Hi, our dealers keep asking for something we don't have: a two-armed robot on wheels that labs and small packing rooms can teach to do bench work. It should drive up to a table, raise or lower its arms to suit, and work with both hands while cameras watch from above and from each wrist. We'd build 100 a year. Dealers do setup and repairs with ordinary hand tools, so worn parts must swap out without a visit from us. Keep our cost under 18,000 euros, tooling included, and the mass under 70 kg, because two people walk it up a van ramp.

The tables are 500 to 900 mm high, and the full change of arm height should take no more than 5 seconds. Doorways are 850 mm clear, floors are level and dry. It has to slide along a bench without turning, at 0.6 m/s in any direction. Each hand should reach 650 mm from the middle of its arm's base to the middle of the grip. It handles 2 kg per hand: for 5 seconds at that reach, and for as long as the job takes with the fingers down within 250 mm of the base's middle. Each finger travels 42 mm, so the hand opens to 84, and presses with 70 N. One finger alone must take 20 N downward at mid-pad.

It runs on 24 V and should do three hours of light work per charge. Dealers already stock mobility chargers with a three-pole XLR plug (plus on 1, minus on 2, inhibit on 3), and it must not drive off while plugged in. People work right beside it. The red stop button has to work with the computer dead and halt the wheels within 300 mm from 0.6 m/s, and the arms coming down must not crush a leg (ISO 13854).

---

**Getting the hands over the table**

Two needs pull against each other. The hands must reach well over a table, and the robot must stay upright with 4 kg out in front and still pass an 850 mm door.

Sliding sideways rules out two driven wheels with castors. Four mecanum wheels would do it, but they need a fourth drive and some suspension to keep all four on the floor. I take three 152 mm omni wheels at 120 degrees: three always touch, and one drive is saved. The price is a smaller footprint, so I set the front pair 55 mm further forward. The skirt comes out 743 mm wide.

With about 66 kg loaded, 1 m/s² sideways asks 66 N x 0.076 m / 1.5 = 3.3 N m of the rear wheel. The hub drives are rated at 8. The base plate is 6 mm steel: 0.3 m² of it weighs about 14 kg, cheaply and at the lowest place. Above it I use aluminium and thin plastic to stay under 70 kg.

The arms could hang on the lift column's flanks, which is the shortest load path. But the chassis would then use up most of their reach. I put them on a crossbeam 220 mm ahead of the column's rail seats, 280 mm each side of centre. The chassis then reaches 245 mm ahead of the arm axes, leaving 405 of the 650 mm for the table. The camera mast stands on the same beam, so the view rises and falls with the hands.

**The lift**

An arm holds its load most easily with the fingers near the height of its own base, so the bases should follow the tables. A stroke of 370 mm takes them from 560 to 930 mm above the floor. If they went down to 430, the screw heads under the beam's cover would come within 179 mm of the chassis lid, and ISO 13854 asks 180 for a leg and 300 for a head. The lower buffer therefore stands on a 260 mm pillar, which leaves 309. A telescopic column would stand lower, but its sliding joints add play under a long overhang. I choose one fixed extruded column, two 15 mm rails 104 mm apart and four blocks.

With both arms stretched and loaded I estimate 105 N m forward on the carriage. Over blocks 109 mm apart that is 105 / 0.109 / 2 = 480 N per block; such blocks are rated in kilonewtons.

A 16 mm ball screw of 10 mm lead turns at 900 rpm for 150 mm/s. A 4 mm lead would need 2,250. The servo's 0.64 N m through a 2:1 belt gives 0.64 x 2 x 2π / 0.010 x 0.85 = 680 N, against about 250 N of lifted weight. A ball screw runs back under load, so the servo has a spring brake.

**Two kilograms at arm's length**

Each arm has six axes. The upper arm is 264 mm, the forearm 245 along and 56 across, and the hand adds 218.5 from the wrist's pitch axis to mid-pad. Fully stretched, mid-pad is 750 mm from the base axis.

There the load alone asks 2 x 9.81 x 0.73 = 14.3 N m of the shoulder. The arm itself adds about as much, so I count on 29. At wrist pitch the load asks 2 x 9.81 x 0.2185 = 4.3, and about 6.1 with the hand.

I buy two sizes of joint module with motor, gears, encoders and driver inside. The first three axes take 12 N m rated and 36 peak. The wrist, gripper and head take 3 and 7. That is fifteen drives from two stock numbers, which helps both the price and the dealer's shelf.

Full stretch is therefore a short-time load. To hold it without end, the same shoulder motor would need about 36 x 29 / 12 = 87:1. The arm would then hardly yield when pushed, and its motor current would tell little about outside forces. I keep 36:1 and have each winding's temperature reported. At 100 °C the controller must set the load down or draw the arm in.

Six M3 screws on a 27 mm circle hold about 6 x 2,000 N x 0.15 x 0.0135 m = 24 N m by friction, which is less than 29. Two 4 mm dowels therefore take the torque out of each large module.

The links are thin tube, 45 square and 30 by 40, both with 1.2 mm walls, on bonded and screwed plugs. The metal joint pieces are milled or turned from 6061. At a few hundred a year, casting tools would not pay.

In the hand, one small module turns an 18-tooth steel pinion between two racks, so the fingers stay centred. Limited to 1.5 N m, it gives 1.5 / 0.009 / 2 = 83 N per finger, the same over the whole travel.

**A beam that must not twist**

Each stretched arm twists the beam with about 30 N m. A 104 by 10 mm plate alone would turn about 8 milliradians between centre and arm, or 6 mm at the hand. A shallow extruded channel screwed underneath closes it into a box some seven times as stiff in twist, and the hand drops by less than 1 mm from this cause. A lid does the same for the tongue that joins beam and carriage.

**Covers, wires and the stop**

Injection tools for shells this size would eat the cost target at 100 a year. Skirt, housing, beam and mast covers are vacuum-formed from ABS, drawn at 2.5 mm. They need a simple tool each, and draft: 3 degrees on the skirt, about 1.2 on most of the others. Small intricate pieces are printed in nylon.

An energy chain feeds the carriage. Outside the arms the leads run in free loops, finished with plugs at both ends, and hatches open onto the plugs. The wrist cameras' leads flex most, so they lie outside and unplug at both ends. Reset button, main switch and charging socket sit on a bracket on the column, so the housing's back comes off without a lead.

The stop button feeds a safety relay. Two wired channels cut the torque of wheels and lift, and their brakes fall in. The arms are damped first and lose power after 0.5 s. The charger's inhibit pin opens the same two channels.

Assembly runs upward: wheels and electronics on the base plate, then the column with its lift, carriage and beam, the mast with its covers and the head's drive, the arms from base to hand, and the other covers last.

**Against the brief**

- Tables of 500 to 900 mm: met, arm bases at 560 to 930. Full stroke: met, 370 / 150 = 2.5 s plus ramps.
- 850 mm door: met, 743 mm with the arms drawn in; setting the front wheels further apart will use up part of the 107 mm to spare.
- Sideways, 0.6 m/s: met, 0.72 m/s in the slowest direction.
- Reach of 650 mm: met, 750.
- 2 kg for 5 s at reach: torques are under peak; I estimate 6 s even at full stretch. To be tested.
- 2 kg without limit, fingers down within 250 mm: I estimate 11.6 of 12 N m at 290 mm. Over a 500 mm table mid-pad comes down to 540, which is 20 below the lowest bases. The elbow then stands 8 mm further out, and the 2 kg of arm up to the wrist add at most 2 x 9.81 x 0.008 = 0.2, which makes 11.8. To be tested. It needs a table that the chassis can slide under; a closed-front bench leaves only 5 mm of that zone. Which kind the labs have is still to be asked.
- Finger travel and force: met, 42 mm and 83 N. 20 N on one finger: for some seconds as drawn, with about the same 6.1 N m at wrist pitch, under the peak of 7 but over the rated 3. Whether the 0.9 N m left will carry the hand's new brakes is still to be worked out.
- 70 kg: I budgeted 55, but the pieces add up to about 62. Under the limit as drawn, with 8 kg left for the added brakes and the wider chassis; to be weighed with them in.
- Van ramp: missed above about 6 degrees. The screw heads under the base plate, 15 mm up between wheels 550 mm apart, then touch the ramp's top edge (2 x 15 / 275 = 0.11). A steeper ramp needs a higher base plate, so I must ask for the slope. The wheel brakes also need a hand release.
- 24 V: met. Three hours: 480 Wh allows a mean of 160 W, and the arms' brakes will draw on it as long as they are held open. To be tested.
- Drive-off: met, pin 3 opens the wheels' two channels. Charger: the plug fits, but most mobility chargers are made for lead-acid; the dealers must tell us whether theirs suit a LiFePO4 battery.
- Stop with the computer dead: met for wheels and lift, which are wired to the relay; the arms then lose power after 0.5 s without being damped first.
- Stop within 300 mm: by calculation 0.15 m sideways (79 N of braking on 66 kg), plus 0.06 m for each 0.1 s before the brakes bite. To be tested.
- Leg: met between beam and chassis, with 309 mm where the standard asks 180. Missed under the arms themselves, which sink when power goes, until they have brakes. Even then the lift can drive a low hand down with up to 2,000 N plus the lifted weight, so it needs a force limit that works without the computer.
- People right beside it: missed until the arms have brakes, the lift's brake sits on the screw and the front wheels stand further apart. At 220 degrees a second a stretched hand moves at 2.9 m/s; safe limits on speed and contact force have to be worked out too.
- Teaching: the 36:1 joints should yield to a guiding hand; to be tried. Cameras above and at both wrists: met. Repair by dealers: plugged leads and screwed covers serve it; to be tried with one.
- 18,000 euros: not costed; to be added up before release, with tooling and the new brakes. The formed covers, two module sizes and three wheels serve it.

The weak spots are my own trade-offs. The arms have no brakes and sink when power goes. Both module sizes need a spring brake that holds the module's own peak, 36 or 7 N m at the output, at a cost in mass, length, current and money. Their mass and length load the arms too, so both 2 kg holds and the 20 N on one finger have to be worked out anew. Wrist pitch has little left for lifting a level, loaded hand quickly. The lift's brake acts through the belt, so the belt is changed only with the carriage down on its buffer. If it snaps the arms fall, so the brake must move to the screw itself, with a sensor there that drops it as soon as the belt parts. To catch the fall it must hold twice the load's 250 x 0.010 / (2π) = 0.4 N m. With both arms stretched to one side, the far one behind the mast, I estimate tipping at about 8 degrees, and braking comes close to that, so the controller must not drive in that pose. That rule is not enough: the front wheels must stand further apart, within the 107 mm the door leaves less some room to steer, and how far has to be worked out with the arms' brakes counted in.

I haven't drawn these three changes into the model below, and I won't release it until all three are in, and the limits on speed and force with them, since each keeps someone from harm.

design.py (build123d, millimetres) builds the pieces and their assembly, and ends with product, the parts list, where each made piece names the folder of its shop programs. Its other words: bodies: what moves as one, the first standing still; joins: how the copies of a body hold; joints: a tree, each at 0 in the pose drawn; stops: copies that meet at the end of a range; couples: gears, screws, belts and cables; rolls: how it runs on the floor; order: each copy with the way it comes from, and how far; show: about six seconds of the product at work; along: threaded on before the wire is fixed; slings: cloth or cord fast to two bodies; yearly: how many are made in a year; spec: the ratings, loads, sizes and flows of such a product; drives: what moves each axis; tools: tool points with their payload; harnesses: wires and cables with their ends, holds and runs, cut to length. Part 1 of 5:

FILE: design.py
"""Dual-arm lift robot: omni-wheel chassis, ball-screw lift, crossbeam with two six-axis arms, mast and tilting camera head."""
import math
from collections import defaultdict, namedtuple
from contextlib import contextmanager
from functools import cache

from build123d import *


X, Y, Z = Vector(1, 0, 0), Vector(0, 1, 0), Vector(0, 0, 1)
ORIGIN = (0, 0, 0)
SIDES = (1, -1)
CUT = Mode.SUBTRACT

# Screws and fits. Screws, set screws and plain nuts in metal go in with medium threadlocker, but for those of the covers
PITCH = {2: 0.4, 3: 0.5, 4: 0.7, 5: 0.8, 6: 1, 8: 1.25}
CLEAR = {2: 2.4, 3: 3.4, 4: 4.5, 5: 5.5, 6: 6.6, 8: 9}
SINK = 2.24  # ISO 10642 head, in diameters
TAPPING_PILOT = 2.3
SLIP = 0.04  # off a spigot
JOURNAL = 0.01  # on a journal in its bearing (k6); the outer rings slide in H7 seats
DOWEL_D, DOWEL_L, DOWEL_FIT = 4, 12, 0.02  # ISO 2338 pin: reamed so much under size where it sits, and over size where it locates
BOND_GAP, SPIGOT_LEAD = 0.5, 0.6  # a spigot is so much under its tube's inside, more than the tube strays; epoxy fills the gap
LEAD_IN = 0.3

# Joint modules: the output face is z = 0
LARGE_D, LARGE_L = 57, 61
SMALL_D, SMALL_L = 56, 46
HUB_MOTOR_D, HUB_MOTOR_L, HUB_MOTOR_PCD = 96, 62, 84
CASE_PLAY = 0.1
OUTPUT_D, OUTPUT_PROUD, OUTPUT_L, OUTPUT_PCD, OUTPUT_HOLE = 35, 1, 10, 27, 36
CASE_PCD, MODULE_TAP = 50, 7
PILOT_D, PILOT_L = 10, 2
OUTPUT_DOWEL_HOLE = 4.05  # 4 D9: the pilot and both dowels slide in at once
LARGE_SOCKETS = [(27, 4 * s, -31) for s in SIDES]  # XT30 2+2
SMALL_SOCKETS = [(26, 5 * s, -30) for s in SIDES]  # Micro-Fit+ 2x2
REAR_SOCKET, REAR_WELL = (0, 0, 14 - SMALL_L), 22
USB_A, USB_C = (12.3, 4.9, 12), (8.2, 2.4, 6.5)  # plug shells of USB type A and C
XT60, XT90 = (15.5, 8.2, 8, 7.2, 3.5), (21, 10, 10, 11, 4.5)  # width, height and depth of the plug, pitch and diameter of its pins
HUB_MOTOR_SOCKET = (25, 0, -HUB_MOTOR_L)
SOCKET_DEPTH, LAMP_D, LAMP_L, LAMP_Z = 6, 5, 2, -32
IDLER_BORE, IDLER_D, IDLER_W, IDLER_LIP_D, IDLER_COLLAR = 17, 23, 4, 21, 19  # bearing 6703
IDLER_FLOAT = 0.5  # the module's own bearing locates each joint; the idler's outer ring floats
# The stops of J1, J2 and J6: the head of an M3 cap screw in the module's case runs in a track on the next link
PIN_D, PIN_H, TRACK_W, HORN_R = 5.5, 3, 6.5, 27
STOP_PAST = math.degrees((TRACK_W - PIN_D) / CASE_PCD)  # beyond the controller's range

# Arm axes. Each link: x along it, y across, z up; the drive side is -y
ARM_X, ARM_Z = 280, 800
SHOULDER_X, SHOULDER_Z = 20, 40
UPPER_ARM = 264
FOREARM, CRANK = 245, 56
YAW_X, ROLL_X = 72, 30
LIMITS = [(-180, 150), (0, 200), (0, 180), (-90, 90), (-90, 90), (-115, 115)]
POSE = {"left": (-33, 107, 69, 12, -32, 16), "right": (9, 102, 70, 31, 9, -35)}
JAW_TRAVEL, JAW_OPEN = 42, 1.5

# Base cup and shoulder yoke
BASE_FLOOR, BASE_CUP_D, BASE_SUNK, BASE_FLANGE_D, BASE_PCD, BASE_BORE, CABLE_BORE = 4, 62, 7, 84, 73, 24, 14
BASE_CUP_H = BASE_SUNK + BASE_FLOOR
BASE_Z = OUTPUT_PROUD - LARGE_L - BASE_FLOOR
YOKE_D, YOKE_Z, YOKE_T, YOKE_TOE, YOKE_SCREW_Z = 66, 0.5, 9.5, 16, 6.2
YOKE_TOP = YOKE_Z + YOKE_T
YOKE_WELL_D, YOKE_WELL = 40, 3
YOKE_HEEL, YOKE_SCREW_X, YOKE_DOWEL_X = {1: -16, -1: -28}, {1: (-10, 10), -1: (-15, 3)}, (-23, 11)  # by side
CHEEK_IN, CHEEK_T, CHEEK_R = 34.5, 3.5, 18.5
CHEEK_OUT = CHEEK_IN + CHEEK_T
CAP_D, CAP_T = 36, 1.5

# Upper arm
PLATE_R, PLATE_OUT, DRIVE_PLATE_T, IDLER_PLATE_T, PLATE_TAIL = 29.5, 34, 3, 5, 19
PLUG_FROM, PLUG_TO, PLUG_H, PLUG_SPIGOT, PLUG_HOLLOW, PLUG_POCKET = 29.5, 39, 47, 20, (38.5, 34, 4.5), (55, 11, 4.5)
PLUG_LIP, PLUG_LIP_T = 19, 1.5
PLATE_SCREW_X, PLATE_SCREW_Z, PLATE_DOWEL_Z = 34, {1: 13, -1: 8.5}, 15.5  # by side
SHOULDER_PIN = -30  # from the link's x
PLATE_POCKET_R, PLATE_POCKET_W, PLATE_POCKET_ARC = 20.5, 12, 42
TUBE, TUBE_WALL, TUBE_R = 45, 1.2, 6
TUBE_SCREW_X, TUBE_SCREW_Y = 45, 8
GROMMET_HOLE, LARGE_GROMMET_HOLE = 13, 22  # a Micro-Fit and an XT30 2+2 plug pass them
GROMMET_BORE, GROMMET_FLANGE, GROMMET_LIP, GROMMET_SQUEEZE = 3.8, 1.5, 1.2, 0.4
TUBE_WINDOW_X, TUBE_WINDOW = 72, (58, 25, 6)  # a finger reaches the plugs of J2 and J3
TUBE_HATCH_X, TUBE_HATCH, TUBE_HATCH_T, TUBE_HATCH_SCREW_X, HATCH_HOOK = 75, (70, 31, 4), 2, 106, 2
TUBE_GROMMET = (80, -TUBE / 2 - TUBE_HATCH_T, 0)
TIE_LUG_X, TIE_LUG_Y, TIE_LUG_W, TIE_PEG_D, TIE_PEG_X, TIE_PEG_L = (-20, -14), (6, 11), 10, 4, -5, 7  # from the hatch's grommet
WINDOW_PLAY = 0.3
LARGE_FACE = DRIVE_PLATE_T - PLATE_OUT - OUTPUT_PROUD

# Forearm
BAR_W, BAR_H, BAR_WALL, BAR_R = 30, 40, 1.2, 2
BAR_LOW, BAR_TOP = CRANK - BAR_H / 2, CRANK + BAR_H / 2
FORK_ANGLE = 45
FORK_HALF = CHEEK_R / math.sin(math.radians(FORK_ANGLE))
KNEE_X, KNEE_STEP, KNEE_TAIL, KNEE_TAIL_H, KNEE_SPIGOT = 50, 36, 23, 12, 15
FORK_SCREWS = [(29, 42), (57, 43), (57, 68)]
FORK_SEAT, FORK_CABLE, FORK_CABLE_SEAT, FORK_CABLE_D, FORK_WEB = 20, (45, 55.5), 29, 17, 4
FORK_POCKETS = {1: [(44, 52, 22, 19), (70, 60, 18, 9)], -1: [(70, 59, 16, 6.5)]}  # x, z, diameter and depth
FORK_TIP = 1
LUG_FROM, LUG_TO, LUG_H = 24, 42, 9
RING_R, RING_OUT, RING_FACE, RING_T, RING_TAIL, RING_TAIL_HALF, RING_EDGE = 30.5, 25.5, 3, 7, 38, 15, 1
RING_IN = RING_OUT - RING_T
BRIDGE_FROM, BRIDGE_SPIGOT, BRIDGE_SCREW_X, BRIDGE_SCREW_Z, BAR_SCREW_X = 28.5, 20, 32.5, 13, (44, 53)
BRIDGE_WAY, BRIDGE_WAY_Y, BRIDGE_FLOOR = (20, 19.5, 3.5), 1.5, -14
BAR_WINDOW, BAR_WINDOW_X = (44, 20, 5), (90, 180)  # under the closing strip
STRIP_W, STRIP_T, STRIP_POST_D, STRIP_POSTS = 26, 1.2, 7, [(x, -6) for x in BAR_WINDOW_X]
COWL = [(-RING_TAIL, BAR_H / 2), (-21.5, BAR_H / 2), (-12, 26), (-12, 28), (-RING_TAIL, BAR_H / 2 + STRIP_T)]  # from the wrist's pitch axis
SMALL_FACE = RING_FACE - RING_OUT - OUTPUT_PROUD

# Wrist
WRIST_IN, WRIST_T, WRIST_R = 26, 5.5, 14.5
WRIST_OUT = WRIST_IN + WRIST_T
JOURNAL_L = WRIST_IN + IDLER_W - RING_OUT + RING_FACE  # the bore of the idler ring
WRIST_PLATE_X, WRIST_PLATE_T, WRIST_PLATE_D, WRIST_NECK_W, WRIST_NECK_TOP = 32, 6, 60, 22, 63
WRIST_SCREW_Z = {1: 4.5, -1: 9}  # by side
WRIST_TAP = {1: 8, -1: 9.5}  # by side
WRIST_FRONT = WRIST_PLATE_X + WRIST_PLATE_T
CUP_D, CUP_BORE, CUP_TOP, CUP_RIM, CUP_END = 62, 59.5, 84, 39, 3
CUP_SCREWS = [(6 * s, z) for s in SIDES for z in (45, 57)]
HOLDER_D, HOLDER_T, HOLDER_SKIRT, HOLDER_CHANNEL, HOLDER_RING_D, HOLDER_RING_T, HOLDER_WEB, HOLDER_NECK_R = 61, 6, 14, 44, 60, 4, 30, 4.5
HOLDER_TOP = CUP_TOP - CUP_END - SMALL_L
HOLDER_WINDOW, HOLDER_SPOTFACE = 36, 1

# Gripper: x from the roll face
GRIP_CUP_X, FLANGE_X, FLANGE_T, FLANGE_WEB, FLANGE_RECESS, FLANGE_LUG_D, FLANGE_PLAY = 3.5, 5.5, 6, 1.5, 53, 14, 0.15
GRIP_CUP_D, GRIP_BORE, GRIP_SEAT, GRIP_FACE, GRIP_CUP_END = 60, 57.6, 3, 58, 2
GRIP_WINDOW, GRIP_WINDOW_X = (24, 14, 3.5), GRIP_FACE + SMALL_SOCKETS[0][2]
FRAME_X, FRAME_T, FRAME_H, FRAME_WAIST = GRIP_FACE - OUTPUT_PROUD + GRIP_CUP_END, 4, 63, 62
SLIDE_X, SLIDE_Z, SLIDE_L = FRAME_X + FRAME_T, 27, 90
SLIDE_W, SLIDE_H, SLIDE_SEAT, SLIDE_PITCH = 9, 6.5, 3, 20  # MGN9 rail
SLIDE_HOLES = [k * SLIDE_PITCH for k in (-2, 0, 2)]
JAW_STOP_LIFT = 3  # the rail's first screw stands on a spacer, and its head stops the block
RUNNER_W, RUNNER_L, RUNNER_H, RUNNER_SEAL = 20, 39.9, 10, 5  # MGN9H block
RUNNER_Y = SLIDE_HOLES[0] + (PIN_D + RUNNER_L) / 2 + JAW_TRAVEL
RUNNER_HOLES = [(8 * a, 7.5 * b) for a in SIDES for b in SIDES]
CARRIER_X, CARRIER_T = SLIDE_X + RUNNER_H, 3.5
GEAR_MODULE, PINION_TEETH, BACKLASH, PRESSURE_ANGLE, GEAR_W, HUB_AF, HUB_D, HUB_FLANGE_T = 1, 18, 0.06, 20, 8, 8, 13, 3
PINION_R, GEAR_X = GEAR_MODULE * PINION_TEETH / 2, SLIDE_X + 1
RACK_FROM, RACK_TO, RACK_TAIL, RACK_BACK, RACK_GAPS = -27, 50, -8, 16.4, range(-2, 16)
RACK_SCREWS = [(-13, 12), (-22, 12)]
FINGER_X, FINGER_L, FINGER_W, FINGER_H, FINGER_TIP, PAD_T = CARRIER_X + CARRIER_T, 80, 34, 28, 8, 2
FINGER_SCREWS, FINGER_SEAT, PAD_FROM = [(-12, 0), (-25, 0)], 4.5, 12
GRIP_X = FINGER_X + FINGER_L / 2  # the pads' centre of area
CAMERA_AT, CAMERA_TILT = (FRAME_X, 0, 101), 30
CAMERA_W, CAMERA_L, HOOD_W, HOOD_L, HOOD_BACK, STALK_W, STALK_T = 42, 23, 46, 27, 4, 24, 16
CAMERA_SCREWS = [(15 * a, 15 * b) for a in SIDES for b in SIDES]
CAMERA_SOCKET = (12, -CAMERA_W / 2, 0)
STALK_SCREWS = [(6 * s, 41) for s in SIDES]
CAMERA = Pos(CAMERA_AT) * Rot(0, CAMERA_TILT, 0)

# Formed covers
WALL, DRAFT, SEAM, COVER_GAP = 2.5, 1.2, 0.4, 1
SLOPE = math.tan(math.radians(DRAFT))
POST_D = 12

# Crossbeam
BEAM_R, BEAM_LOW, BEAM_TOP, BEAM_EDGE, NOSE_Y, NOSE_HALF, NOSE_R, NOSE_BLEND = 65, 724, ARM_Z - COVER_GAP, 7, -108, 53, 10, 30
TRAY_LOW, TRAY_INSET, TRAY_SLANT, TRAY_NOSE_R, TRAY_BLEND = 713, 3, 35, 15, 27
BEAM_PLATE_TOP, BEAM_PLATE_T, BEAM_PLATE_W, TONGUE_HALF = ARM_Z + BASE_Z + BASE_SUNK, 10, 104, 34
BEAM_PLATE_LOW = BEAM_PLATE_TOP - BEAM_PLATE_T
BEAM_POSTS, BEAM_POST_Y = [s * x for s in SIDES for x in (80, 222)], 46
# The keel and the tongue's lid close beam and tongue into box sections
KEEL_HALF, KEEL_W, KEEL_WALL, KEEL_FLOOR, KEEL_LOW = 305, 82, 8, 3, TRAY_LOW + WALL
KEEL_Y = (KEEL_W - KEEL_WALL) / 2
KEEL_SCREWS = [(a * (42 + 52 * k), b * KEEL_Y) for a in SIDES for b in SIDES for k in range(5)]
KEEL_END_SCREWS = [(0, s * KEEL_Y) for s in SIDES]  # through each base cup's flange
TRAY_SCREWS = [(a * x, b * KEEL_Y) for a in SIDES for b in SIDES for x in (120, 296)]
TRAY_NOTCH_D, TRAY_NOTCHES = 8, [(a * x, b * (BEAM_R - TRAY_INSET - 2)) for a in SIDES for b in SIDES for x in (140, 260)]
BEAM_GROMMET_X, BEAM_GROMMET_Z = 245, 776
BEAM_BACK = Vector(0, 1, SLOPE).normalized()
GUSSET_T, GUSSET_FROM, GUSSET_LEDGE, GUSSET_H, GUSSET_KNEE, GUSSET_LOW = 8, 15, 40, 42, 160, 683
TONGUE_LID_T, TONGUE_LID_SCREWS = 3, (47, 87, 127)
TONGUE_TOP = BEAM_PLATE_TOP + GUSSET_H + TONGUE_LID_T
GUSSET_X, GUSSET_FEET, GUSSET_BOLTS, GUSSET_THROAT_R, TONGUE_END = 26, (28, 78, 128), (698, 746), 8, 137

# Mast and head
MAST_Y, MAST_R, MAST_CHAMFER = -32, 45, 10
STEM_HALF, STEM_TOP, CROWN_HALF, CROWN_LOW, PIVOT_Z = 58, 1102, 96, 1169, 1240
NOTCH_HALF, NOTCH_LOW, NOTCH_CORNER, NOTCH_R = 38, 1196, 9, 7
NOTCH = [(NOTCH_HALF - NOTCH_CORNER, NOTCH_LOW), (NOTCH_HALF, NOTCH_LOW + NOTCH_CORNER), (NOTCH_HALF, PIVOT_Z + MAST_R + 15)]
MAST_OPENING, TONGUE_NOTCH = (92, -4 * MAST_Y, 8), (2 * TONGUE_HALF + 6, 2 * (GUSSET_H + TONGUE_LID_T) + 6, 4.5)
SPINE, SPINE_WALL, SPINE_BACK, SPINE_PORT = 40, 3, 6, 14
SPINE_PORTS = [(SPINE_PORT * a, SPINE_PORT * b) for a in SIDES for b in SIDES]
NECK_HALF, NECK_R, NECK_WALL, NECK_END, NECK_PLATE_X, NECK_BRIDGE_T = 36, 26, 3, 5, 39, 10
SPINE_TOP = PIVOT_Z - PLATE_SCREW_X - NECK_BRIDGE_T / 2
MAST_POSTS = [(s * x, z) for s in SIDES for x, z in ((40, 840), (40, 1070), (74, 1176))]
MAST_SPACERS = (860, 1140)
STUB_D, STUB_COLLAR = 12, NECK_PLATE_X - NECK_HALF + IDLER_PLATE_T - IDLER_W
HEAD_TILT, HEAD_LIMITS = 58, (-20, 60)
HEAD_OUTLINE = [(50, 66), (59, 74), (76, 130), (68, 141), (48, 146)]
HEAD_FRONT, HEAD_SEAM, HEAD_REAR, HEAD_WALL = -67, -12, 8, 2
BROW_Z, BROW_Y, PANEL_T = 99, -39, 2
EYE_Z, EYE_SLOT, EYE_W, EYE_H, EYE_BACK, EYE_SCREW_X = 82.5, (76, 15), 90, 25, -39.5, 22.5
UPSTAND_T, FACE_BOSS, BACK_BOSS = 4, (52, 88), (55, 122)

# Lift housing
HOUSING_TOP, HOUSING_EDGE, HOUSING_SEAM, HOUSING_REAR, HOUSING_HALF, HOUSING_REAR_R = 983, 12, 290, 335, 186, 40
HOUSING_PLAN, HOUSING_R, HOUSING_BLEND = [(46, 84), (49, 142), (184, 207)], 14, 20
SLOT_HALF, SLOT_TOP = 41, 945
ROOFS = {s: Pos(0, HOUSING_SEAM, HOUSING_TOP) * Rot(-s * DRAFT, 0, 0) for s in SIDES}
STOP_AT, STOP_COLLAR_D, STOP_COLLAR_H = (0, 247, 978), 29, 22
STOP_BRACKET_HALF, STOP_BRACKET_W, STOP_BRACKET_T, STOP_BRACKET_SCREW_X = 45, 44, 3, 62
STOP_HOLE = 22.3  # IEC 60947-5-1 panel hole
ROOF_SCREWS = [(s * x, y - HOUSING_SEAM) for s in SIDES for x, y in ((83, 223), (20, 281))]
ROOF_PLATE, ROOF_PLATE_T, ROOF_PLATE_WINDOW = [(92, -78), (92, -40), (60, -2)], 3, (104, 50, 3)
# The controls look out of the housing's back, where neither beam nor sinking arms come
PANEL_HOLE, FITTING_D, FITTING_H, FITTING_L = 22, 27, 3, 28
CONTROLS_Z, CONTROL_PITCH, CONTROL_HALF, CONTROL_SCREW, CONTROL_END = 732, 48, 72, 89, 97
CONTROLS = {"Reset button": CONTROL_PITCH, "Main switch": 0, "Charge socket": -CONTROL_PITCH}
CONTROL_FACE = HOUSING_REAR - FITTING_H
BELLOWS_Y, BELLOWS_W, PLEAT, CLOTH = 89, 80, 45, 0.8

# Chassis
CHASSIS_Y, WHEEL_CIRCLE, WHEEL_ANGLES = 100, 330, {"left": -30, "right": 210, "rear": 90}
STRETCH = 55  # the front wheels stand so much further forward, against the loaded arms
WHEEL_D, WHEEL_W, ROLLERS, ROLLER_D = 152, 38, 9, 19
BASE_LOW, BASE_T, BASE_FLATS = 20, 6, (WHEEL_CIRCLE - 22, 262)
DECK = BASE_LOW + BASE_T
BRACKET_X, BRACKET_T, BRACKET_HALF, BRACKET_FEET = WHEEL_CIRCLE - 35, 12, 50, (-38, 38)
SKIRT_FLATS, SKIRT_R, SKIRT_EDGE, SKIRT_LOW, SKIRT_SEAM, SKIRT_DRAFT = (WHEEL_CIRCLE + 45, 290), 80, 24, 24, 230, 3
PILLAR_D, PILLAR_L = 12, 130
SKIRT_TOP = DECK + PILLAR_L + WALL
SKIRT_OPENING, SKIRT_OPENING_R = [(112, 176), (147, 194), (147, 316)], 7
LID_SCREWS = [(140 * s, y) for y in (-150, 58) for s in SIDES]
SKIRT_SCREWS = [(s * x, y) for x, y in ((232, 80), (75, 345), (205, 246)) for s in SIDES]
SKIRT_PILLARS = LID_SCREWS + SKIRT_SCREWS
HATCH_Y, HATCH, LID, LID_T = -48, (260, 236, 8), (300, 252, 12), 3  # over the battery and the fuses
BELT_WINDOW_X, BELT_WINDOW = -53, (186, 76, 10)  # under the lift's belt, pulleys and nuts
VENTS, VENT = [(s * (128 + 14 * k), 122) for s in SIDES for k in range(5)], (60, 7)
USB_PORTS = {"left": (240, 165), "right": (-240, 165)}
LIDARS = {"front": (-200, -182), "rear": (80, 406)}  # on opposite corners, clear of the beam: each sees what the housing hides from the other
LIDAR, LIDAR_FEET, LIDAR_TURRET = (54, 54, 22), 20, (46, 19)
BATTERY_Y, BATTERY, STRAP_W, STRAP_T, STRAP_FOOT, STRAP_X, STRAP_PLAY = -75, (250, 120, 110), 25, 1.5, 22, 105, 0.5
BATTERY_SOCKETS = [(x, BATTERY[1] / 2, 70) for x in (-20, 20)]
COMPUTER_AT, COMPUTER, COMPUTER_FEET = (160, 125), (110, 110, 72), 45
CONVERTER_AT, CONVERTER, CONVERTER_FEET = (-155, 110), (74, 74, 32), 28
INTERFACE_AT, INTERFACE, INTERFACE_FEET = (135, 300), (60, 60, 22), 22
SAFETY_AT, SAFETY, SAFETY_FEET = (225, 20), (90, 60, 30), 22
DECK_UNITS = {"Computer": (COMPUTER_AT, COMPUTER_FEET), "Converter": (CONVERTER_AT, CONVERTER_FEET),
              "CAN interface": (INTERFACE_AT, INTERFACE_FEET), "Safety relay": (SAFETY_AT, SAFETY_FEET)}
BOARD_T, BOARD_LIFT = 1.6, 8
POWER_BOARD_AT, POWER_BOARD = (0, 80), (170, 140)
POWER_BOARD_HOLES = [(x, y) for x in (-80, 0, 80) for y in (-65, 0, 65) if x or y]
BEAM_BOARD_AT, BEAM_BOARD = (135, 0), (84, 70)
BEAM_BOARD_HOLES = [(37 * a, 30 * b) for a in SIDES for b in SIDES]
POWER_SOCKETS = {"J1": (-60, -52), "J2": (-76.5, -10), "J3": (6.5, -56), "J9": (44, 64), "J10": (-26, 64), "J11": (44, 45),
                 **{f"J{k + 4}": (x, 43) for k, x in enumerate((-54, -30, -2, 20, 64))}}
BEAM_SOCKETS = {"J1": (3, -4), "J2": (28, -4), "J3": (-19.5, -4), "J4": (-33, 10), "J5": (6, 24), "J6": (27, 24), "J7": (-18, 24)}
MEGA_FIT_PEGS = {2: [(-6.2, 6), (6.2, 6)], 4: [(-10.9, 6), (5.2, 6)]}  # by poles, from pin 1 of a Mega-Fit header

# Lift
LIFT_DOWN, LIFT_UP = 240, 130  # lowest, the beam leaves room for a head over the chassis
COLUMN_Y, COLUMN_HALF, COLUMN_DEPTH, COLUMN_TOP, COLUMN_WALL, COLUMN_FACE = 220, 70, 68, 905, 4, 8
CHANNEL_HALF, CHANNEL_DEPTH = 29, 38
COLUMN_BACK = COLUMN_Y + COLUMN_DEPTH
# The left rail and its blocks lie against milled shoulders; the right rail is aligned from the carriage
DATUM_H, DATUM_GAP, DATUM_PAD, DATUM_PAD_Z = 2.5, {1: 0, -1: 1}, 28, (625, 724)
COLUMN_DOWELS = [(62 * s, COLUMN_Y + 5) for s in SIDES]
COLUMN_PORTS = [(s * x, COLUMN_Y + y) for s in SIDES for x, y in ((37, 9), (48, 60))]
RISER_H, RISER_W, RISER_END, RISER_X, RISER_BOLTS = 30, 20, 12, (-158, 82), (200, 275)
FOOT_LOW, FOOT_T, FOOT_FRONT, FOOT_REAR, SERVO_SEAT = DECK + RISER_H, 20, 178, 290, 9
FOOT_TOP, SPOTFACE, COLUMN_CAP_T = FOOT_LOW + FOOT_T, 1, 10
RAIL_X, RAIL_W, RAIL_LOW, RAIL_L, RAIL_SEAT = 52, 15, 200, 700, 9.7  # HGR15 rail
RAIL_HOLES = [20 + 60 * k for k in range(12)]
BLOCK_W, BLOCK_L, BLOCK_H, BLOCK_TAP, BLOCK_Z = 34, 61, 28, 5, (621, 730)  # HGH15CA block
BLOCK_HOLES = [(13 * a, 13 * b) for a in SIDES for b in SIDES]
CARRIAGE_BACK, CARRIAGE_T, CARRIAGE_LOW, CARRIAGE_TOP = COLUMN_Y - BLOCK_H, 10, 590, 761
CARRIAGE_Y = CARRIAGE_BACK - CARRIAGE_T
SCREW_Y, SCREW_D, SCREW_LEAD = 227, 16, 10
NUT_D, NUT_PCD, NUT_FLANGE_T, NUT_BLOCK_LOW, NUT_BLOCK_TOP, NUT_BLOCK_HALF = 28, 38, 10, 605, 645, 25  # SFU1610 nut
NUT_BLOCK_SCREWS = [(16 * s, z) for s in SIDES for z in (614, 636)]
THRUST_BORE, THRUST_D, THRUST_W, THRUST_LIP_D, THRUST_CAP_D, THRUST_CAP_T, THRUST_PCD = 12, 28, 8, 23, 50, 4, 39  # bearing 7001
THRUST_RELIEF_D, THRUST_PROUD = 52, 0.5  # the pair stands proud of a relief, so the cap, its screws at 1 N m, clamps the outer rings
TOP_BORE, TOP_D, TOP_W = 10, 26, 8  # bearing 6000
SERVO_X, SERVO_W, SERVO_L, SERVO_PILOT, SERVO_PCD, SERVO_SHAFT, SERVO_FLANGE = -111.4, 60, 145, 50, 70, 14, 8
SERVO_SLIDE = (-1, 5)  # in its slots: outward to tighten the belt, inward to change it, with the carriage down on its buffer
NUT_BAR = (10, 62, 6)
BELT_PITCH, BELT_W, BELT_T, PULLEY_LOW, SCREW_TEETH, SERVO_TEETH, SET_SCREW_Z = 5, 9, 2, 36, 40, 20, 15
BUFFER_D, BUFFER_L, BUFFER_PILLAR_L, BUFFER_Y = 15, 14, 260, CARRIAGE_Y + CARRIAGE_T / 2
LIMIT_Z, LIMIT_SCREWS, LIMIT_W = (362, 880), (14, 26), 12
BAR_Z, HOUSING_BAR, HOUSING_BAR_BOLT, HOUSING_PILLAR_X, HOUSING_BLOCK_X = (190, 603, 860), (354, 4, 35), 15, 135, 170
CHAIN_X, CHAIN_W, CHAIN_H, CHAIN_R, CHAIN_WALL = 100, 30, 20, 38, 1.5
CHAIN_MOVING, CHAIN_FIXED, CHAIN_BEND, CHAIN_LUG, CHAIN_TIE = 740, 620, 815, 20, 605
CHAIN_Y = CARRIAGE_BACK + CHAIN_H / 2
MOUNT_W, MOUNT_H, USB_D, BUS_D, WHEEL_LEAD_D, LOOM_D = 12, 4, 3.2, 5.7, 6.4, 11


def aim(point, way):
    return Plane(point, z_dir=way).location


def circle(d, count, first=0):
    """Evenly spaced points on a circle."""
    turns = [math.radians(first + 360 * k / count) for k in range(count)]
    return [(d / 2 * math.cos(t), d / 2 * math.sin(t)) for t in turns]


def square(half):
    return [(half * a, half * b) for a in SIDES for b in SIDES]


def on_x(x, spots, centre=(0, 0)):
    return [(x, centre[0] + y, centre[1] + z) for y, z in spots]


def on_y(y, spots, centre=(0, 0)):
    return [(centre[0] + x, y, centre[1] + z) for x, z in spots]


def on_z(z, spots, centre=(0, 0)):
    return [(centre[0] + x, centre[1] + y, z) for x, y in spots]


def both(half):
    """A whole outline from its right half."""
    return [*half, *[(-x, y) for x, y in reversed(half)]]


def across(y):
    return Plane.XZ.offset(-y)


OUTPUT_SIX, OUTPUT_THREE = circle(OUTPUT_PCD, 6), circle(OUTPUT_PCD, 3)
OUTPUT_DOWELS = circle(OUTPUT_PCD, 2, 90)  # two pins, pressed into the link, take a large module's torque from its output
CASE_SIX, CASE_FOUR = circle(CASE_PCD, 6, 30), circle(CASE_PCD, 4, 45)
AXIAL_SIX = circle(CASE_PCD, 6)  # the case's pattern with its sockets turned down
HUB_MOTOR_SIX = circle(HUB_MOTOR_PCD, 6, 30)


# Features

Hole = namedtuple("Hole", "at out d depth mouth blind")
hole_table = []  # every hole of the pieces built so far, as a drawing would list them


def block(x0, x1, y0, y1, z0, z1, mode=Mode.ADD):
    with Locations(((x0 + x1) / 2, (y0 + y1) / 2, (z0 + z1) / 2)):
        Box(abs(x1 - x0), abs(y1 - y0), abs(z1 - z0), mode=mode)


def boss(points, way, d, length, lead=0, mode=Mode.ADD):
    """Round bosses that rise along way, with a lead-in at the tip."""
    up = (Align.CENTER, Align.CENTER, Align.MIN)
    with Locations(*[aim(p, way) for p in points]):
        Cylinder(d / 2, length - lead, align=up, mode=mode)
        if lead:
            with Locations((0, 0, length - lead)):
                Cone(d / 2, d / 2 - lead, lead, align=up, mode=mode)


def holes(points, out, d, depth, mouth=0, blind=False):
    """Holes in a face that looks along out, countersunk to the diameter mouth."""
    hole_table.extend(Hole(Vector(p), out, d, depth, mouth, blind) for p in points)
    boss(points, -out, d, depth, mode=CUT)
    if mouth:
        with Locations(*[aim(p, -out) for p in points]):
            Cone(mouth / 2, d / 2, (mouth - d) / 2, align=(Align.CENTER, Align.CENTER, Align.MIN), mode=CUT)


def seat(point, out, d, depth):
    holes([point], out, d, depth, d + 2 * LEAD_IN)


def countersunk(points, out, m, depth):
    holes(points, out, CLEAR[m], depth, SINK * m)


def tapped(points, out, m, depth):
    """Blind threads, with the core hole two pitches deeper."""
    holes(points, out, m, depth, blind=True)
    boss(points, -out, m - PITCH[m], depth + 2 * PITCH[m], mode=CUT)


def doweled(points, out, depth):
    """Blind holes in which dowel pins sit so deep."""
    holes(points, out, DOWEL_D - DOWEL_FIT, depth + 1)


def arc_slot(radius, start, end, width, mode=Mode.ADD):
    """A curved slot about the current sketch's origin, between two angles."""
    SlotArc(Edge.make_circle(radius, start_angle=0, end_angle=end - start), width, rotation=start, mode=mode)


def horns(start, end):
    """A disc in the current sketch, less the track of a stop pin that runs between two angles."""
    Circle(HORN_R)
    arc_slot(CASE_PCD / 2, start, end, TRACK_W, CUT)


def outline(points, radius=0, mode=Mode.ADD):
    """A polygon in the current sketch."""
    area = sum(a[0] * b[1] - a[1] * b[0] for a, b in zip(points, points[1:] + points[:1]))
    points = points if area > 0 else points[::-1]
    face = Face(Wire.make_polygon(points))
    add(face.fillet_2d(radius, face.vertices()) if radius else face, mode=mode)


def lobe(centre, radius, corners, mode=Mode.ADD):
    """A circle, with tangents to the first and the last of the corners, which run anticlockwise round it."""
    def touch(p, way):
        dx, dy = p[0] - centre[0], p[1] - centre[1]
        turn = math.atan2(dy, dx) + way * math.acos(radius / math.hypot(dx, dy))
        return centre[0] + radius * math.cos(turn), centre[1] + radius * math.sin(turn)
    points = [touch(corners[0], -1), *corners, touch(corners[-1], 1)]
    arc = Edge.make_tangent_arc(points[-1], Vector(points[-1]) - Vector(points[-2]), points[0])
    add(Face(Wire([*Wire.make_polygon(points, close=False).edges(), arc])), mode=mode)


def round_at(sketch, points, radius):
    """Rounds the sketch's corners that lie nearest to the points."""
    fillet([sketch.vertices().sort_by_distance((*p, 0))[0] for p in points], radius)


# The arm


def make_base_cup():
    with BuildPart() as cup:
        boss([ORIGIN], Z, BASE_CUP_D, BASE_CUP_H)
        boss([(0, 0, BASE_SUNK)], Z, BASE_FLANGE_D, BASE_FLOOR)
        seat((0, 0, BASE_CUP_H), Z, LARGE_D, BASE_SUNK)
        holes([ORIGIN], -Z, BASE_BORE, BASE_FLOOR)
        countersunk(on_z(0, CASE_FOUR), -Z, 3, BASE_FLOOR)
        holes(on_z(BASE_CUP_H, circle(BASE_PCD, 4, 45)), Z, CLEAR[5], BASE_FLOOR)
        holes(on_z(BASE_CUP_H, KEEL_END_SCREWS), Z, CLEAR[4], BASE_FLOOR)
    return cup.part


def yoke_screws(side, y):
    return [(x, side * y, YOKE_SCREW_Z) for x in YOKE_SCREW_X[side]]


def yoke_dowels(y):
    # Two pins take the shoulder's torque from the drive cheek into the plate
    return [(x, -y, YOKE_SCREW_Z) for x in YOKE_DOWEL_X]


def make_shoulder_plate():
    with BuildPart() as plate:
        with BuildSketch(Plane.XY.offset(YOKE_Z)) as plan:
            Circle(YOKE_D / 2)
            for s in SIDES:
                outline([(YOKE_HEEL[s], 0), (YOKE_TOE, 0), (YOKE_TOE, s * CHEEK_IN), (YOKE_HEEL[s], s * CHEEK_IN)])
                round_at(plan, [(x, s * math.sqrt(YOKE_D ** 2 / 4 - x * x)) for x in (YOKE_HEEL[s], YOKE_TOE)], 6.5)
        extrude(amount=YOKE_T)
        holes([(0, 0, YOKE_Z)], -Z, OUTPUT_D, OUTPUT_PROUD - YOKE_Z)
        with BuildSketch(Plane.XY.offset(YOKE_Z)):  # the stop pin stands behind the axis
            arc_slot(CASE_PCD / 2, *[180 - limit for limit in reversed(LIMITS[0])], TRACK_W)
        extrude(amount=PIN_H, mode=CUT)
        holes([(0, 0, YOKE_TOP)], Z, YOKE_WELL_D, YOKE_WELL)
        countersunk(on_z(YOKE_TOP - YOKE_WELL, OUTPUT_SIX), Z, 3, YOKE_T)
        holes(on_z(YOKE_TOP - YOKE_WELL, OUTPUT_DOWELS), Z, DOWEL_D - DOWEL_FIT, YOKE_T)
        for s in SIDES:
            tapped(yoke_screws(s, CHEEK_IN), s * Y, 3, 9.5)
        doweled(yoke_dowels(CHEEK_IN), -Y, DOWEL_L - CHEEK_T)
    return plate.part


def drive_hub(centre, inner, outer, face, pattern, dowels=()):
    """A cheek's boss, pilot, screw holes and dowel holes for a module's output."""
    x, z = centre
    boss([(x, -inner, z)], Y, OUTPUT_D, inner + face)
    boss([(x, face, z)], Y, PILOT_D - SLIP, PILOT_L, LEAD_IN)
    countersunk(on_y(-outer, pattern, centre), -Y, 3, outer + face)
    if dowels:
        holes(on_y(face, dowels, centre), Y, DOWEL_D - DOWEL_FIT, outer + face)


def idler_stub(centre):
    """A cheek's collar and journal for the idler bearing."""
    x, z = centre
    boss([(x, CHEEK_IN, z)], -Y, IDLER_COLLAR, CHEEK_IN - PLATE_OUT)
    boss([(x, PLATE_OUT, z)], -Y, IDLER_BORE + JOURNAL, IDLER_W, LEAD_IN)


def shoulder_cheek(side):
    axis = (SHOULDER_X, SHOULDER_Z)
    with BuildPart() as cheek:
        with BuildSketch(across(side * CHEEK_IN)) as face:
            lobe(axis, CHEEK_R, [(YOKE_HEEL[side], YOKE_TOP + 1.5), (YOKE_HEEL[side], YOKE_Z), (YOKE_TOE, YOKE_Z)])
            if side < 0:
                with Locations(axis):
                    horns(*[180 + SHOULDER_PIN - limit for limit in reversed(LIMITS[1])])
                round_at(face, [(SHOULDER_X, SHOULDER_Z - HORN_R), (SHOULDER_X - HORN_R, SHOULDER_Z)], 3.5)
        extrude(amount=CHEEK_T, dir=side * Y)
        countersunk(yoke_screws(side, CHEEK_OUT), side * Y, 3, CHEEK_T)
        if side > 0:
            idler_stub(axis)
        else:
            drive_hub(axis, CHEEK_IN, CHEEK_OUT, LARGE_FACE, OUTPUT_SIX, OUTPUT_DOWELS)
            holes(on_y(-CHEEK_OUT, [axis]), -Y, 3, CHEEK_OUT)
            holes(yoke_dowels(CHEEK_IN), Y, DOWEL_D + DOWEL_FIT, CHEEK_T)
    return cheek.part


def make_shoulder_drive_cheek():
    return shoulder_cheek(-1)


def make_shoulder_idler_cheek():
    return shoulder_cheek(1)


def make_joint_cap():
    with BuildPart() as cap:
        boss([ORIGIN], Z, CAP_D, CAP_T, 0.5)
        holes([ORIGIN], -Z, CLEAR[3], CAP_T)
    return cap.part


PLATE_SCREWS = {side: [(PLATE_SCREW_X, s * z) for s in SIDES] for side, z in PLATE_SCREW_Z.items()}
PLATE_DOWELS = [(PLATE_SCREW_X, s * PLATE_DOWEL_Z) for s in SIDES]  # they take the joint's torque into the tube plug
PLATE_PIN, *PLATE_FIVE = circle(CASE_PCD, 6, SHOULDER_PIN)


def make_drive_plate():
    with BuildPart() as plate:
        with BuildSketch(across(-PLATE_OUT)):
            lobe((0, 0), PLATE_R, [(PLUG_TO, -PLATE_TAIL), (PLUG_TO, PLATE_TAIL)])
        extrude(amount=DRIVE_PLATE_T, dir=Y)
        seat((0, -PLATE_OUT, 0), -Y, OUTPUT_HOLE, DRIVE_PLATE_T)
        countersunk(on_y(-PLATE_OUT, PLATE_FIVE + PLATE_SCREWS[-1]), -Y, 3, DRIVE_PLATE_T)
        holes(on_y(-PLATE_OUT, [PLATE_PIN]), -Y, CLEAR[3], DRIVE_PLATE_T)
        holes(on_y(-PLATE_OUT, PLATE_DOWELS), -Y, DOWEL_D + DOWEL_FIT, DRIVE_PLATE_T)
    return plate.part


def make_idler_plate():
    with BuildPart() as plate:
        with BuildSketch(across(PLATE_OUT)):
            lobe((0, 0), PLATE_R, [(PLUG_TO, -PLATE_TAIL), (PLUG_TO, PLATE_TAIL)])
        extrude(amount=IDLER_PLATE_T, dir=-Y)
        with BuildSketch(across(PLATE_OUT - IDLER_PLATE_T)):
            with PolarLocations(0, 4):
                arc_slot(PLATE_POCKET_R, -PLATE_POCKET_ARC / 2, PLATE_POCKET_ARC / 2, PLATE_POCKET_W)
        extrude(amount=IDLER_PLATE_T / 2, dir=Y, mode=CUT)
        seat((0, PLATE_OUT, 0), Y, IDLER_D, IDLER_PLATE_T)
        countersunk(on_y(PLATE_OUT, CASE_FOUR + PLATE_SCREWS[1]), Y, 3, IDLER_PLATE_T)
    return plate.part


def tube_screws(side, x=TUBE_SCREW_X):
    return [(x, s * TUBE_SCREW_Y, side * TUBE / 2) for s in SIDES]


def make_tube_plug():
    drive, idler, spigot = DRIVE_PLATE_T - PLATE_OUT, PLATE_OUT - IDLER_PLATE_T, TUBE - 2 * TUBE_WALL - BOND_GAP
    with BuildPart() as plug:
        with BuildSketch(Plane.YZ.offset(PLUG_LIP)) as flange:
            with Locations(((drive + idler) / 2, 0)):
                Rectangle(idler - drive, PLUG_H)
            chamfer(flange.vertices(), 3)
        extrude(amount=PLUG_TO - PLUG_LIP)
        block(PLUG_LIP, PLUG_FROM, drive, idler, PLUG_LIP_T - PLUG_H / 2, PLUG_H / 2 - PLUG_LIP_T, CUT)  # two lips close the gaps to the module
        with BuildSketch(Plane.YZ.offset(PLUG_TO)):
            RectangleRounded(spigot, spigot, TUBE_R - TUBE_WALL + 0.5)
        extrude(amount=PLUG_SPIGOT)
        chamfer(plug.faces().sort_by(Axis.X)[-1].edges(), SPIGOT_LEAD)
        block(PLUG_TO, PLUG_TO + PLUG_SPIGOT, -TUBE, 0, -TUBE_WINDOW[1] / 2, TUBE_WINDOW[1] / 2, CUT)
        with BuildSketch(Plane.YZ):
            RectangleRounded(*PLUG_HOLLOW)
        extrude(amount=PLUG_TO + PLUG_SPIGOT, mode=CUT)
        with BuildSketch(Plane.YZ):
            with Locations(((drive + idler) / 2, 0)):
                RectangleRounded(*PLUG_POCKET)
        extrude(amount=PLUG_TO - 2.5, mode=CUT)
        tapped(on_y(drive, PLATE_SCREWS[-1]), -Y, 3, 6)
        doweled(on_y(drive, PLATE_DOWELS), -Y, DOWEL_L - DRIVE_PLATE_T)
        tapped(on_y(idler, PLATE_SCREWS[1]), Y, 3, 5.8)
        for s in SIDES:
            holes(tube_screws(s), s * Z, 3, 8)
    return plug.part

def make_upper_arm_tube():
    with BuildPart() as tube:
        with BuildSketch(Plane.YZ.offset(PLUG_TO)):
            RectangleRounded(TUBE, TUBE, TUBE_R)
            RectangleRounded(TUBE - 2 * TUBE_WALL, TUBE - 2 * TUBE_WALL, TUBE_R - TUBE_WALL, mode=CUT)
        extrude(amount=UPPER_ARM - 2 * PLUG_TO)
        for s in SIDES:
            holes(tube_screws(s) + tube_screws(s, UPPER_ARM - TUBE_SCREW_X), s * Z, CLEAR[3], TUBE_WALL)
        with BuildSketch(Plane.XZ):
            with Locations((TUBE_WINDOW_X, 0), (UPPER_ARM - TUBE_WINDOW_X, 0)):
                RectangleRounded(*TUBE_WINDOW)
        extrude(amount=TUBE, mode=CUT)
        holes([(x, -TUBE / 2, 0) for x in (TUBE_HATCH_SCREW_X, UPPER_ARM - TUBE_HATCH_SCREW_X)], -Y, TAPPING_PILOT, TUBE_WALL)
    return tube.part


def window_plug(length, width, radius):
    RectangleRounded(length - 2 * WINDOW_PLAY, width - 2 * WINDOW_PLAY, radius)


def make_arm_hatch():
    """One end hooks under the tube's wall, and a screw holds the other. The lead is tied to a peg behind the grommet."""
    length, width, radius = TUBE_WINDOW
    rim, under = TUBE_WINDOW_X - length / 2, TUBE_WALL + WINDOW_PLAY - TUBE / 2
    with BuildPart() as hatch:
        with BuildSketch(across(-TUBE / 2)):
            with Locations((TUBE_HATCH_X, 0)):
                RectangleRounded(*TUBE_HATCH)
        extrude(amount=TUBE_HATCH_T)
        with BuildSketch(across(under)):
            with Locations((TUBE_WINDOW_X - HATCH_HOOK, 0)):
                window_plug(length - 2 * HATCH_HOOK, width, radius)
        extrude(amount=TUBE_WALL + WINDOW_PLAY)
        block(rim - HATCH_HOOK, rim + radius, under, under + TUBE_WALL, radius - width / 2, width / 2 - radius)
        holes([TUBE_GROMMET], -Y, LARGE_GROMMET_HOLE, WALL)
        with Locations(TUBE_GROMMET):
            boss([(0, WALL, 0)], Y, LARGE_GROMMET_HOLE + 4, TUBE_WALL, mode=CUT)  # seat for the grommet's lip
            block(*TIE_LUG_X, WALL, TIE_LUG_Y[1], -TIE_LUG_W / 2, TIE_LUG_W / 2)
            block(TIE_LUG_X[0], TIE_PEG_X + TIE_PEG_D / 2 + 0.2, *TIE_LUG_Y, -TIE_LUG_W / 2, TIE_LUG_W / 2)
            boss([(TIE_PEG_X, TIE_LUG_Y[1], 0)], Y, TIE_PEG_D, TIE_PEG_L)
            boss([(TIE_PEG_X - 0.8, TIE_LUG_Y[1] + TIE_PEG_L - 1.5, 0)], Y, TIE_PEG_D + 2, 1.5)
        holes([(TUBE_HATCH_SCREW_X, -TUBE / 2, 0)], Y, CLEAR[3], TUBE_HATCH_T)
    return hatch.part


def fork_facet(side):
    """The slanted face by which an elbow cheek runs out into the forearm."""
    start = BAR_TOP - 4 if side > 0 else KNEE_TAIL + FORK_HALF + 1
    top, low = Vector(start - FORK_HALF, side * CHEEK_OUT, start), Vector(BAR_LOW + FORK_HALF, side * CHEEK_OUT, BAR_LOW)
    tip = Vector(BAR_TOP + FORK_HALF, side * (BAR_W / 2 + FORK_TIP), BAR_TOP)
    return Plane(top, z_dir=(tip - top).cross(low - top) * side)


def elbow_blank(side):
    """An elbow cheek before its run-out is faced."""
    knee, tip = (BAR_TOP - FORK_HALF, BAR_TOP), (BAR_TOP + FORK_HALF, BAR_TOP)
    with BuildPart() as cheek:
        with BuildSketch(across(side * CHEEK_IN)) as face:
            lobe((0, 0), CHEEK_R, [tip, knee])
            if side > 0:  # the lug on the cheek's back
                with Locations(Rot(0, 0, FORK_ANGLE) * Pos((LUG_FROM + LUG_TO) / 2, CHEEK_R)):
                    RectangleRounded(LUG_TO - LUG_FROM, 2 * LUG_H, 1)
                roots = [Vector(x, CHEEK_R).rotate(Axis.Z, FORK_ANGLE) for x in (LUG_FROM, LUG_TO)]
                round_at(face, [(p.X, p.Y) for p in roots], 3.5)
        extrude(amount=CHEEK_T, dir=side * Y)
        with BuildSketch(across(side * BAR_W / 2)):
            outline([(KNEE_TAIL, BAR_LOW), (BAR_LOW + FORK_HALF, BAR_LOW), tip, knee, (KNEE_TAIL, KNEE_TAIL + FORK_HALF)])
        extrude(amount=CHEEK_IN - BAR_W / 2, dir=side * Y)
        for x, z, d, depth in FORK_POCKETS[side]:
            holes([(x, side * BAR_W / 2, z)], -side * Y, d, depth)
        if side > 0:
            idler_stub((0, 0))
            tapped(on_y(BAR_W / 2, FORK_SCREWS), -Y, 4, 11.5)
        else:
            drive_hub((0, 0), CHEEK_IN, CHEEK_OUT, LARGE_FACE, OUTPUT_SIX, OUTPUT_DOWELS)
            holes([(0, -CHEEK_OUT, 0)], -Y, 3, CHEEK_OUT)
            holes(on_y(-CHEEK_OUT, FORK_SCREWS), -Y, CLEAR[4], CHEEK_OUT)
            holes(on_y(-CHEEK_OUT, FORK_SCREWS), -Y, 7.5, CHEEK_OUT - FORK_SEAT)
            holes(on_y(-CHEEK_OUT, [FORK_CABLE]), -Y, GROMMET_HOLE, CHEEK_OUT)
            holes(on_y(-BAR_W / 2, [FORK_CABLE]), Y, FORK_CABLE_D, FORK_CABLE_SEAT - FORK_WEB - BAR_W / 2)  # room for the grommet's lip and the cable's bend
            holes(on_y(-CHEEK_OUT, [FORK_CABLE]), -Y, FORK_CABLE_D, CHEEK_OUT - FORK_CABLE_SEAT)
    return cheek.part


def elbow_cheek(side):
    with BuildPart() as cheek:
        add(elbow_blank(side))
        split(bisect_by=fork_facet(side), keep=Keep.BOTTOM)
    return cheek.part


def make_elbow_drive_cheek():
    return elbow_cheek(-1)


def make_elbow_idler_cheek():
    return elbow_cheek(1)


BAR_SPIGOT = (BAR_W - 2 * BAR_WALL - BOND_GAP, BAR_H - 2 * BAR_WALL - BOND_GAP)


def make_knee_block():
    with BuildPart() as knee:
        with BuildSketch(Plane.XZ) as side:
            step = (KNEE_STEP, BAR_LOW + KNEE_TAIL_H)
            outline([(KNEE_X, BAR_LOW), (KNEE_X, BAR_TOP), (KNEE_STEP, BAR_TOP - KNEE_X + KNEE_STEP), step,
                     (KNEE_TAIL, step[1]), (KNEE_TAIL, BAR_LOW)])
            round_at(side, [step], 6)
        extrude(amount=BAR_W / 2, both=True)
        with BuildSketch(Plane.YZ.offset(KNEE_X)):
            with Locations((0, CRANK)):
                Rectangle(BAR_SPIGOT[0], BAR_SPIGOT[1] - BOND_GAP)
        extrude(amount=KNEE_SPIGOT)
        chamfer(knee.faces().sort_by(Axis.X)[-1].edges(), SPIGOT_LEAD)
        with BuildSketch(across(-BAR_W / 2)):  # cable way
            with Locations((FORK_CABLE[0] + KNEE_SPIGOT, FORK_CABLE[1])):
                SlotCenterToCenter(2 * KNEE_SPIGOT, CABLE_BORE)
        extrude(amount=BAR_W - 5, dir=Y, mode=CUT)
        with BuildSketch(Plane.XZ):  # it parts the spigot into two prongs
            with Locations((KNEE_X + KNEE_SPIGOT, FORK_CABLE[1])):
                SlotOverall(2 * KNEE_SPIGOT - 2, CABLE_BORE)
        extrude(amount=BAR_W, both=True, mode=CUT)
        holes(on_y(BAR_W / 2, FORK_SCREWS), Y, CLEAR[4], BAR_W)
    return knee.part


BAR_SCREWS = [([(-BAR_SCREW_X[0], 5 * s, -BAR_H / 2) for s in SIDES], -Z),
              ([(-x, -BAR_W / 2, BRIDGE_SCREW_Z) for x in BAR_SCREW_X], -Y)]  # the upper two tie the tension side
BRIDGE_SCREWS = [(-BRIDGE_SCREW_X, s * BRIDGE_SCREW_Z) for s in SIDES]


def make_forearm_tube():
    with BuildPart() as tube:
        with BuildSketch(Plane.YZ.offset(KNEE_X)):
            with Locations((0, CRANK)):
                RectangleRounded(BAR_W, BAR_H, BAR_R)
                RectangleRounded(BAR_W - 2 * BAR_WALL, BAR_H - 2 * BAR_WALL, BAR_R - BAR_WALL, mode=CUT)
        extrude(amount=FOREARM - RING_TAIL - KNEE_X)
        holes(on_y(BAR_W / 2, FORK_SCREWS[1:]), Y, CLEAR[4], BAR_W)
        for points, out in BAR_SCREWS:
            holes([Vector(p) + (FOREARM, 0, CRANK) for p in points], out, CLEAR[3], BAR_WALL)
        with BuildSketch(Plane.XY.offset(CRANK)):
            with Locations(*[(x, 0) for x in BAR_WINDOW_X]):
                RectangleRounded(*BAR_WINDOW)
        extrude(amount=BAR_H, mode=CUT)
        holes(on_z(BAR_LOW, STRIP_POSTS), -Z, CLEAR[3], BAR_WALL)
    return tube.part


def make_closing_strip():
    end = FOREARM - RING_TAIL
    with BuildPart() as strip:
        with BuildSketch(Plane.XY.offset(BAR_TOP)):
            outline([(x, s * STRIP_W / 2) for x, s in ((KNEE_X + SEAM, -1), (end + 2, -1), (end + 2, 1), (KNEE_X + SEAM, 1))], 1)
        extrude(amount=STRIP_T)
        with BuildSketch(Plane.XZ):  # a cowl joins the two wrist rings over the module
            with Locations((FOREARM, CRANK)):
                outline(COWL)
        extrude(amount=RING_IN - WINDOW_PLAY, both=True)
        with BuildSketch(Plane.XY.offset(BAR_TOP)):
            with Locations(*[(x, 0) for x in BAR_WINDOW_X]):
                window_plug(*BAR_WINDOW)
        extrude(amount=-BAR_WALL)
        boss(on_z(BAR_TOP, STRIP_POSTS), -Z, STRIP_POST_D, BAR_H - BAR_WALL)
        holes(on_z(BAR_LOW + BAR_WALL, STRIP_POSTS), -Z, TAPPING_PILOT, 8)
    return strip.part


def make_wrist_bridge():
    with BuildPart() as bridge:
        with BuildSketch(Plane.YZ.offset(-RING_TAIL)):
            Rectangle(2 * RING_IN, BAR_H)
        extrude(amount=RING_TAIL - BRIDGE_FROM)
        with BuildSketch(Plane.YZ.offset(-RING_TAIL)):
            RectangleRounded(*BAR_SPIGOT, BAR_R)
        extrude(amount=-BRIDGE_SPIGOT)
        chamfer(bridge.faces().sort_by(Axis.X)[0].edges(), SPIGOT_LEAD)
        with BuildSketch(Plane.YZ):
            with Locations((BRIDGE_WAY_Y, 0)):
                RectangleRounded(*BRIDGE_WAY)
        extrude(amount=-RING_TAIL, mode=CUT)
        with BuildSketch(Plane.YZ.offset(-RING_TAIL)):  # the spigot is open under the forearm's window
            with Locations((BRIDGE_WAY_Y, BRIDGE_FLOOR + BAR_H / 2)):
                RectangleRounded(BRIDGE_WAY[0], BAR_H, BRIDGE_WAY[2])
        extrude(amount=-BRIDGE_SPIGOT, mode=CUT)
        holes(on_y(RING_IN, BRIDGE_SCREWS), Y, CLEAR[3], 2 * RING_IN)
        for points, out in BAR_SCREWS:
            holes(points, out, 3, 8)
    return bridge.part


def wrist_ring(side):
    with BuildPart() as ring:
        with BuildSketch(across(side * RING_IN)) as face:
            tail = [(-RING_TAIL, s * (RING_TAIL_HALF + 2)) for s in SIDES]
            lobe((0, 0), RING_R, tail)
            round_at(face, tail, 4)
        extrude(amount=RING_T, dir=side * Y)
        chamfer(ring.faces().sort_by(Axis(ORIGIN, side * Y))[-1].edges(), RING_EDGE)
        seat((0, side * RING_IN, 0), -side * Y, SMALL_D, RING_T - RING_FACE)
        countersunk(on_y(side * RING_OUT, CASE_FOUR if side > 0 else CASE_SIX), side * Y, 3, RING_FACE)
        if side > 0:  # hollow journal, through which the wrist cable leaves
            boss([(0, RING_OUT, 0)], Y, IDLER_COLLAR, WRIST_IN - RING_OUT)
            boss([(0, WRIST_IN, 0)], Y, IDLER_BORE + JOURNAL, IDLER_W, LEAD_IN)
            holes([(0, WRIST_IN + IDLER_W, 0)], Y, GROMMET_HOLE, WRIST_IN)
            tapped(on_y(RING_IN, BRIDGE_SCREWS), -Y, 3, 4.8)
        else:
            holes([(0, -RING_OUT, 0)], -Y, OUTPUT_HOLE, RING_FACE)
            holes(on_y(-RING_OUT, BRIDGE_SCREWS), -Y, CLEAR[3], RING_T)
            holes(on_y(-RING_OUT, BRIDGE_SCREWS), -Y, 6.5, RING_FACE)
    return ring.part


def make_drive_ring():
    return wrist_ring(-1)


def make_idler_ring():
    return wrist_ring(1)


WRIST_SCREWS = {side: [(WRIST_PLATE_X + WRIST_PLATE_T / 2, s * z) for s in SIDES] for side, z in WRIST_SCREW_Z.items()}


def wrist_cheek(side):
    thick = WRIST_T if side > 0 else CHEEK_T
    with BuildPart() as cheek:
        with BuildSketch(across(side * WRIST_IN)):
            lobe((0, 0), WRIST_R if side > 0 else CHEEK_R, [(WRIST_FRONT + 1.5, -s * WRIST_R) for s in SIDES])
        extrude(amount=thick, dir=side * Y)
        countersunk(on_y(side * (WRIST_IN + thick), WRIST_SCREWS[side]), side * Y, 3, thick)
        if side > 0:
            seat((0, WRIST_IN, 0), -Y, IDLER_D, IDLER_W + IDLER_FLOAT)
            holes([(0, WRIST_IN, 0)], -Y, IDLER_LIP_D, thick)
        else:
            drive_hub((0, 0), WRIST_IN, WRIST_IN + thick, SMALL_FACE, OUTPUT_THREE)
    return cheek.part


def make_wrist_drive_cheek():
    return wrist_cheek(-1)


def make_wrist_idler_cheek():
    return wrist_cheek(1)


def make_wrist_plate():
    with BuildPart() as plate:
        with BuildSketch(Plane.YZ.offset(WRIST_PLATE_X)) as face:
            Circle(WRIST_PLATE_D / 2)
            with Locations((0, WRIST_PLATE_D / 2 - WRIST_R - 4)):
                Rectangle(2 * WRIST_IN, WRIST_PLATE_D, mode=Mode.INTERSECT)
            with Locations((0, WRIST_NECK_TOP / 2)):
                RectangleRounded(WRIST_NECK_W, WRIST_NECK_TOP, 3)
            round_at(face, [(s * WRIST_NECK_W / 2, WRIST_PLATE_D / 2) for s in SIDES], 8)
            with Locations((0, 3)):
                Circle(14, mode=CUT)
        extrude(amount=WRIST_PLATE_T)
        holes(on_x(WRIST_PLATE_X, CUP_SCREWS), -X, CLEAR[3], WRIST_PLATE_T)
        for s in SIDES:
            tapped(on_y(s * WRIST_IN, WRIST_SCREWS[s]), s * Y, 3, WRIST_TAP[s])
    return plate.part


def make_yaw_cup():
    reach = YAW_X - WRIST_FRONT
    with BuildPart() as cup:
        boss([(0, 0, CUP_RIM)], Z, CUP_D, CUP_TOP - CUP_RIM, 0.8)
        with BuildSketch(Plane.XY.offset(CUP_RIM)):
            lobe((0, 0), CUP_D / 2, [(-reach, s * WRIST_NECK_W / 2) for s in SIDES])
        extrude(amount=WRIST_NECK_TOP - CUP_RIM)
        seat((0, 0, CUP_RIM), -Z, CUP_BORE, CUP_TOP - CUP_END - CUP_RIM)
        boss([(0, 0, CUP_TOP - CUP_END)], -Z, PILOT_D - 0.1, PILOT_L)
        countersunk(on_z(CUP_TOP, OUTPUT_THREE), Z, 3, CUP_END)
        holes(on_x(-reach, CUP_SCREWS), -X, 3, 8)
    return cup.part


def holder_plan():
    ring_x = ROLL_X - OUTPUT_PROUD
    with BuildSketch() as plan:
        Circle(HOLDER_D / 2)
        with Locations((ring_x + HOLDER_RING_T / 2, 0)):
            Rectangle(HOLDER_RING_T, HOLDER_RING_D)
        round_at(plan, [(ring_x, s * HOLDER_D / 6) for s in SIDES], HOLDER_NECK_R)
    return plan.sketch
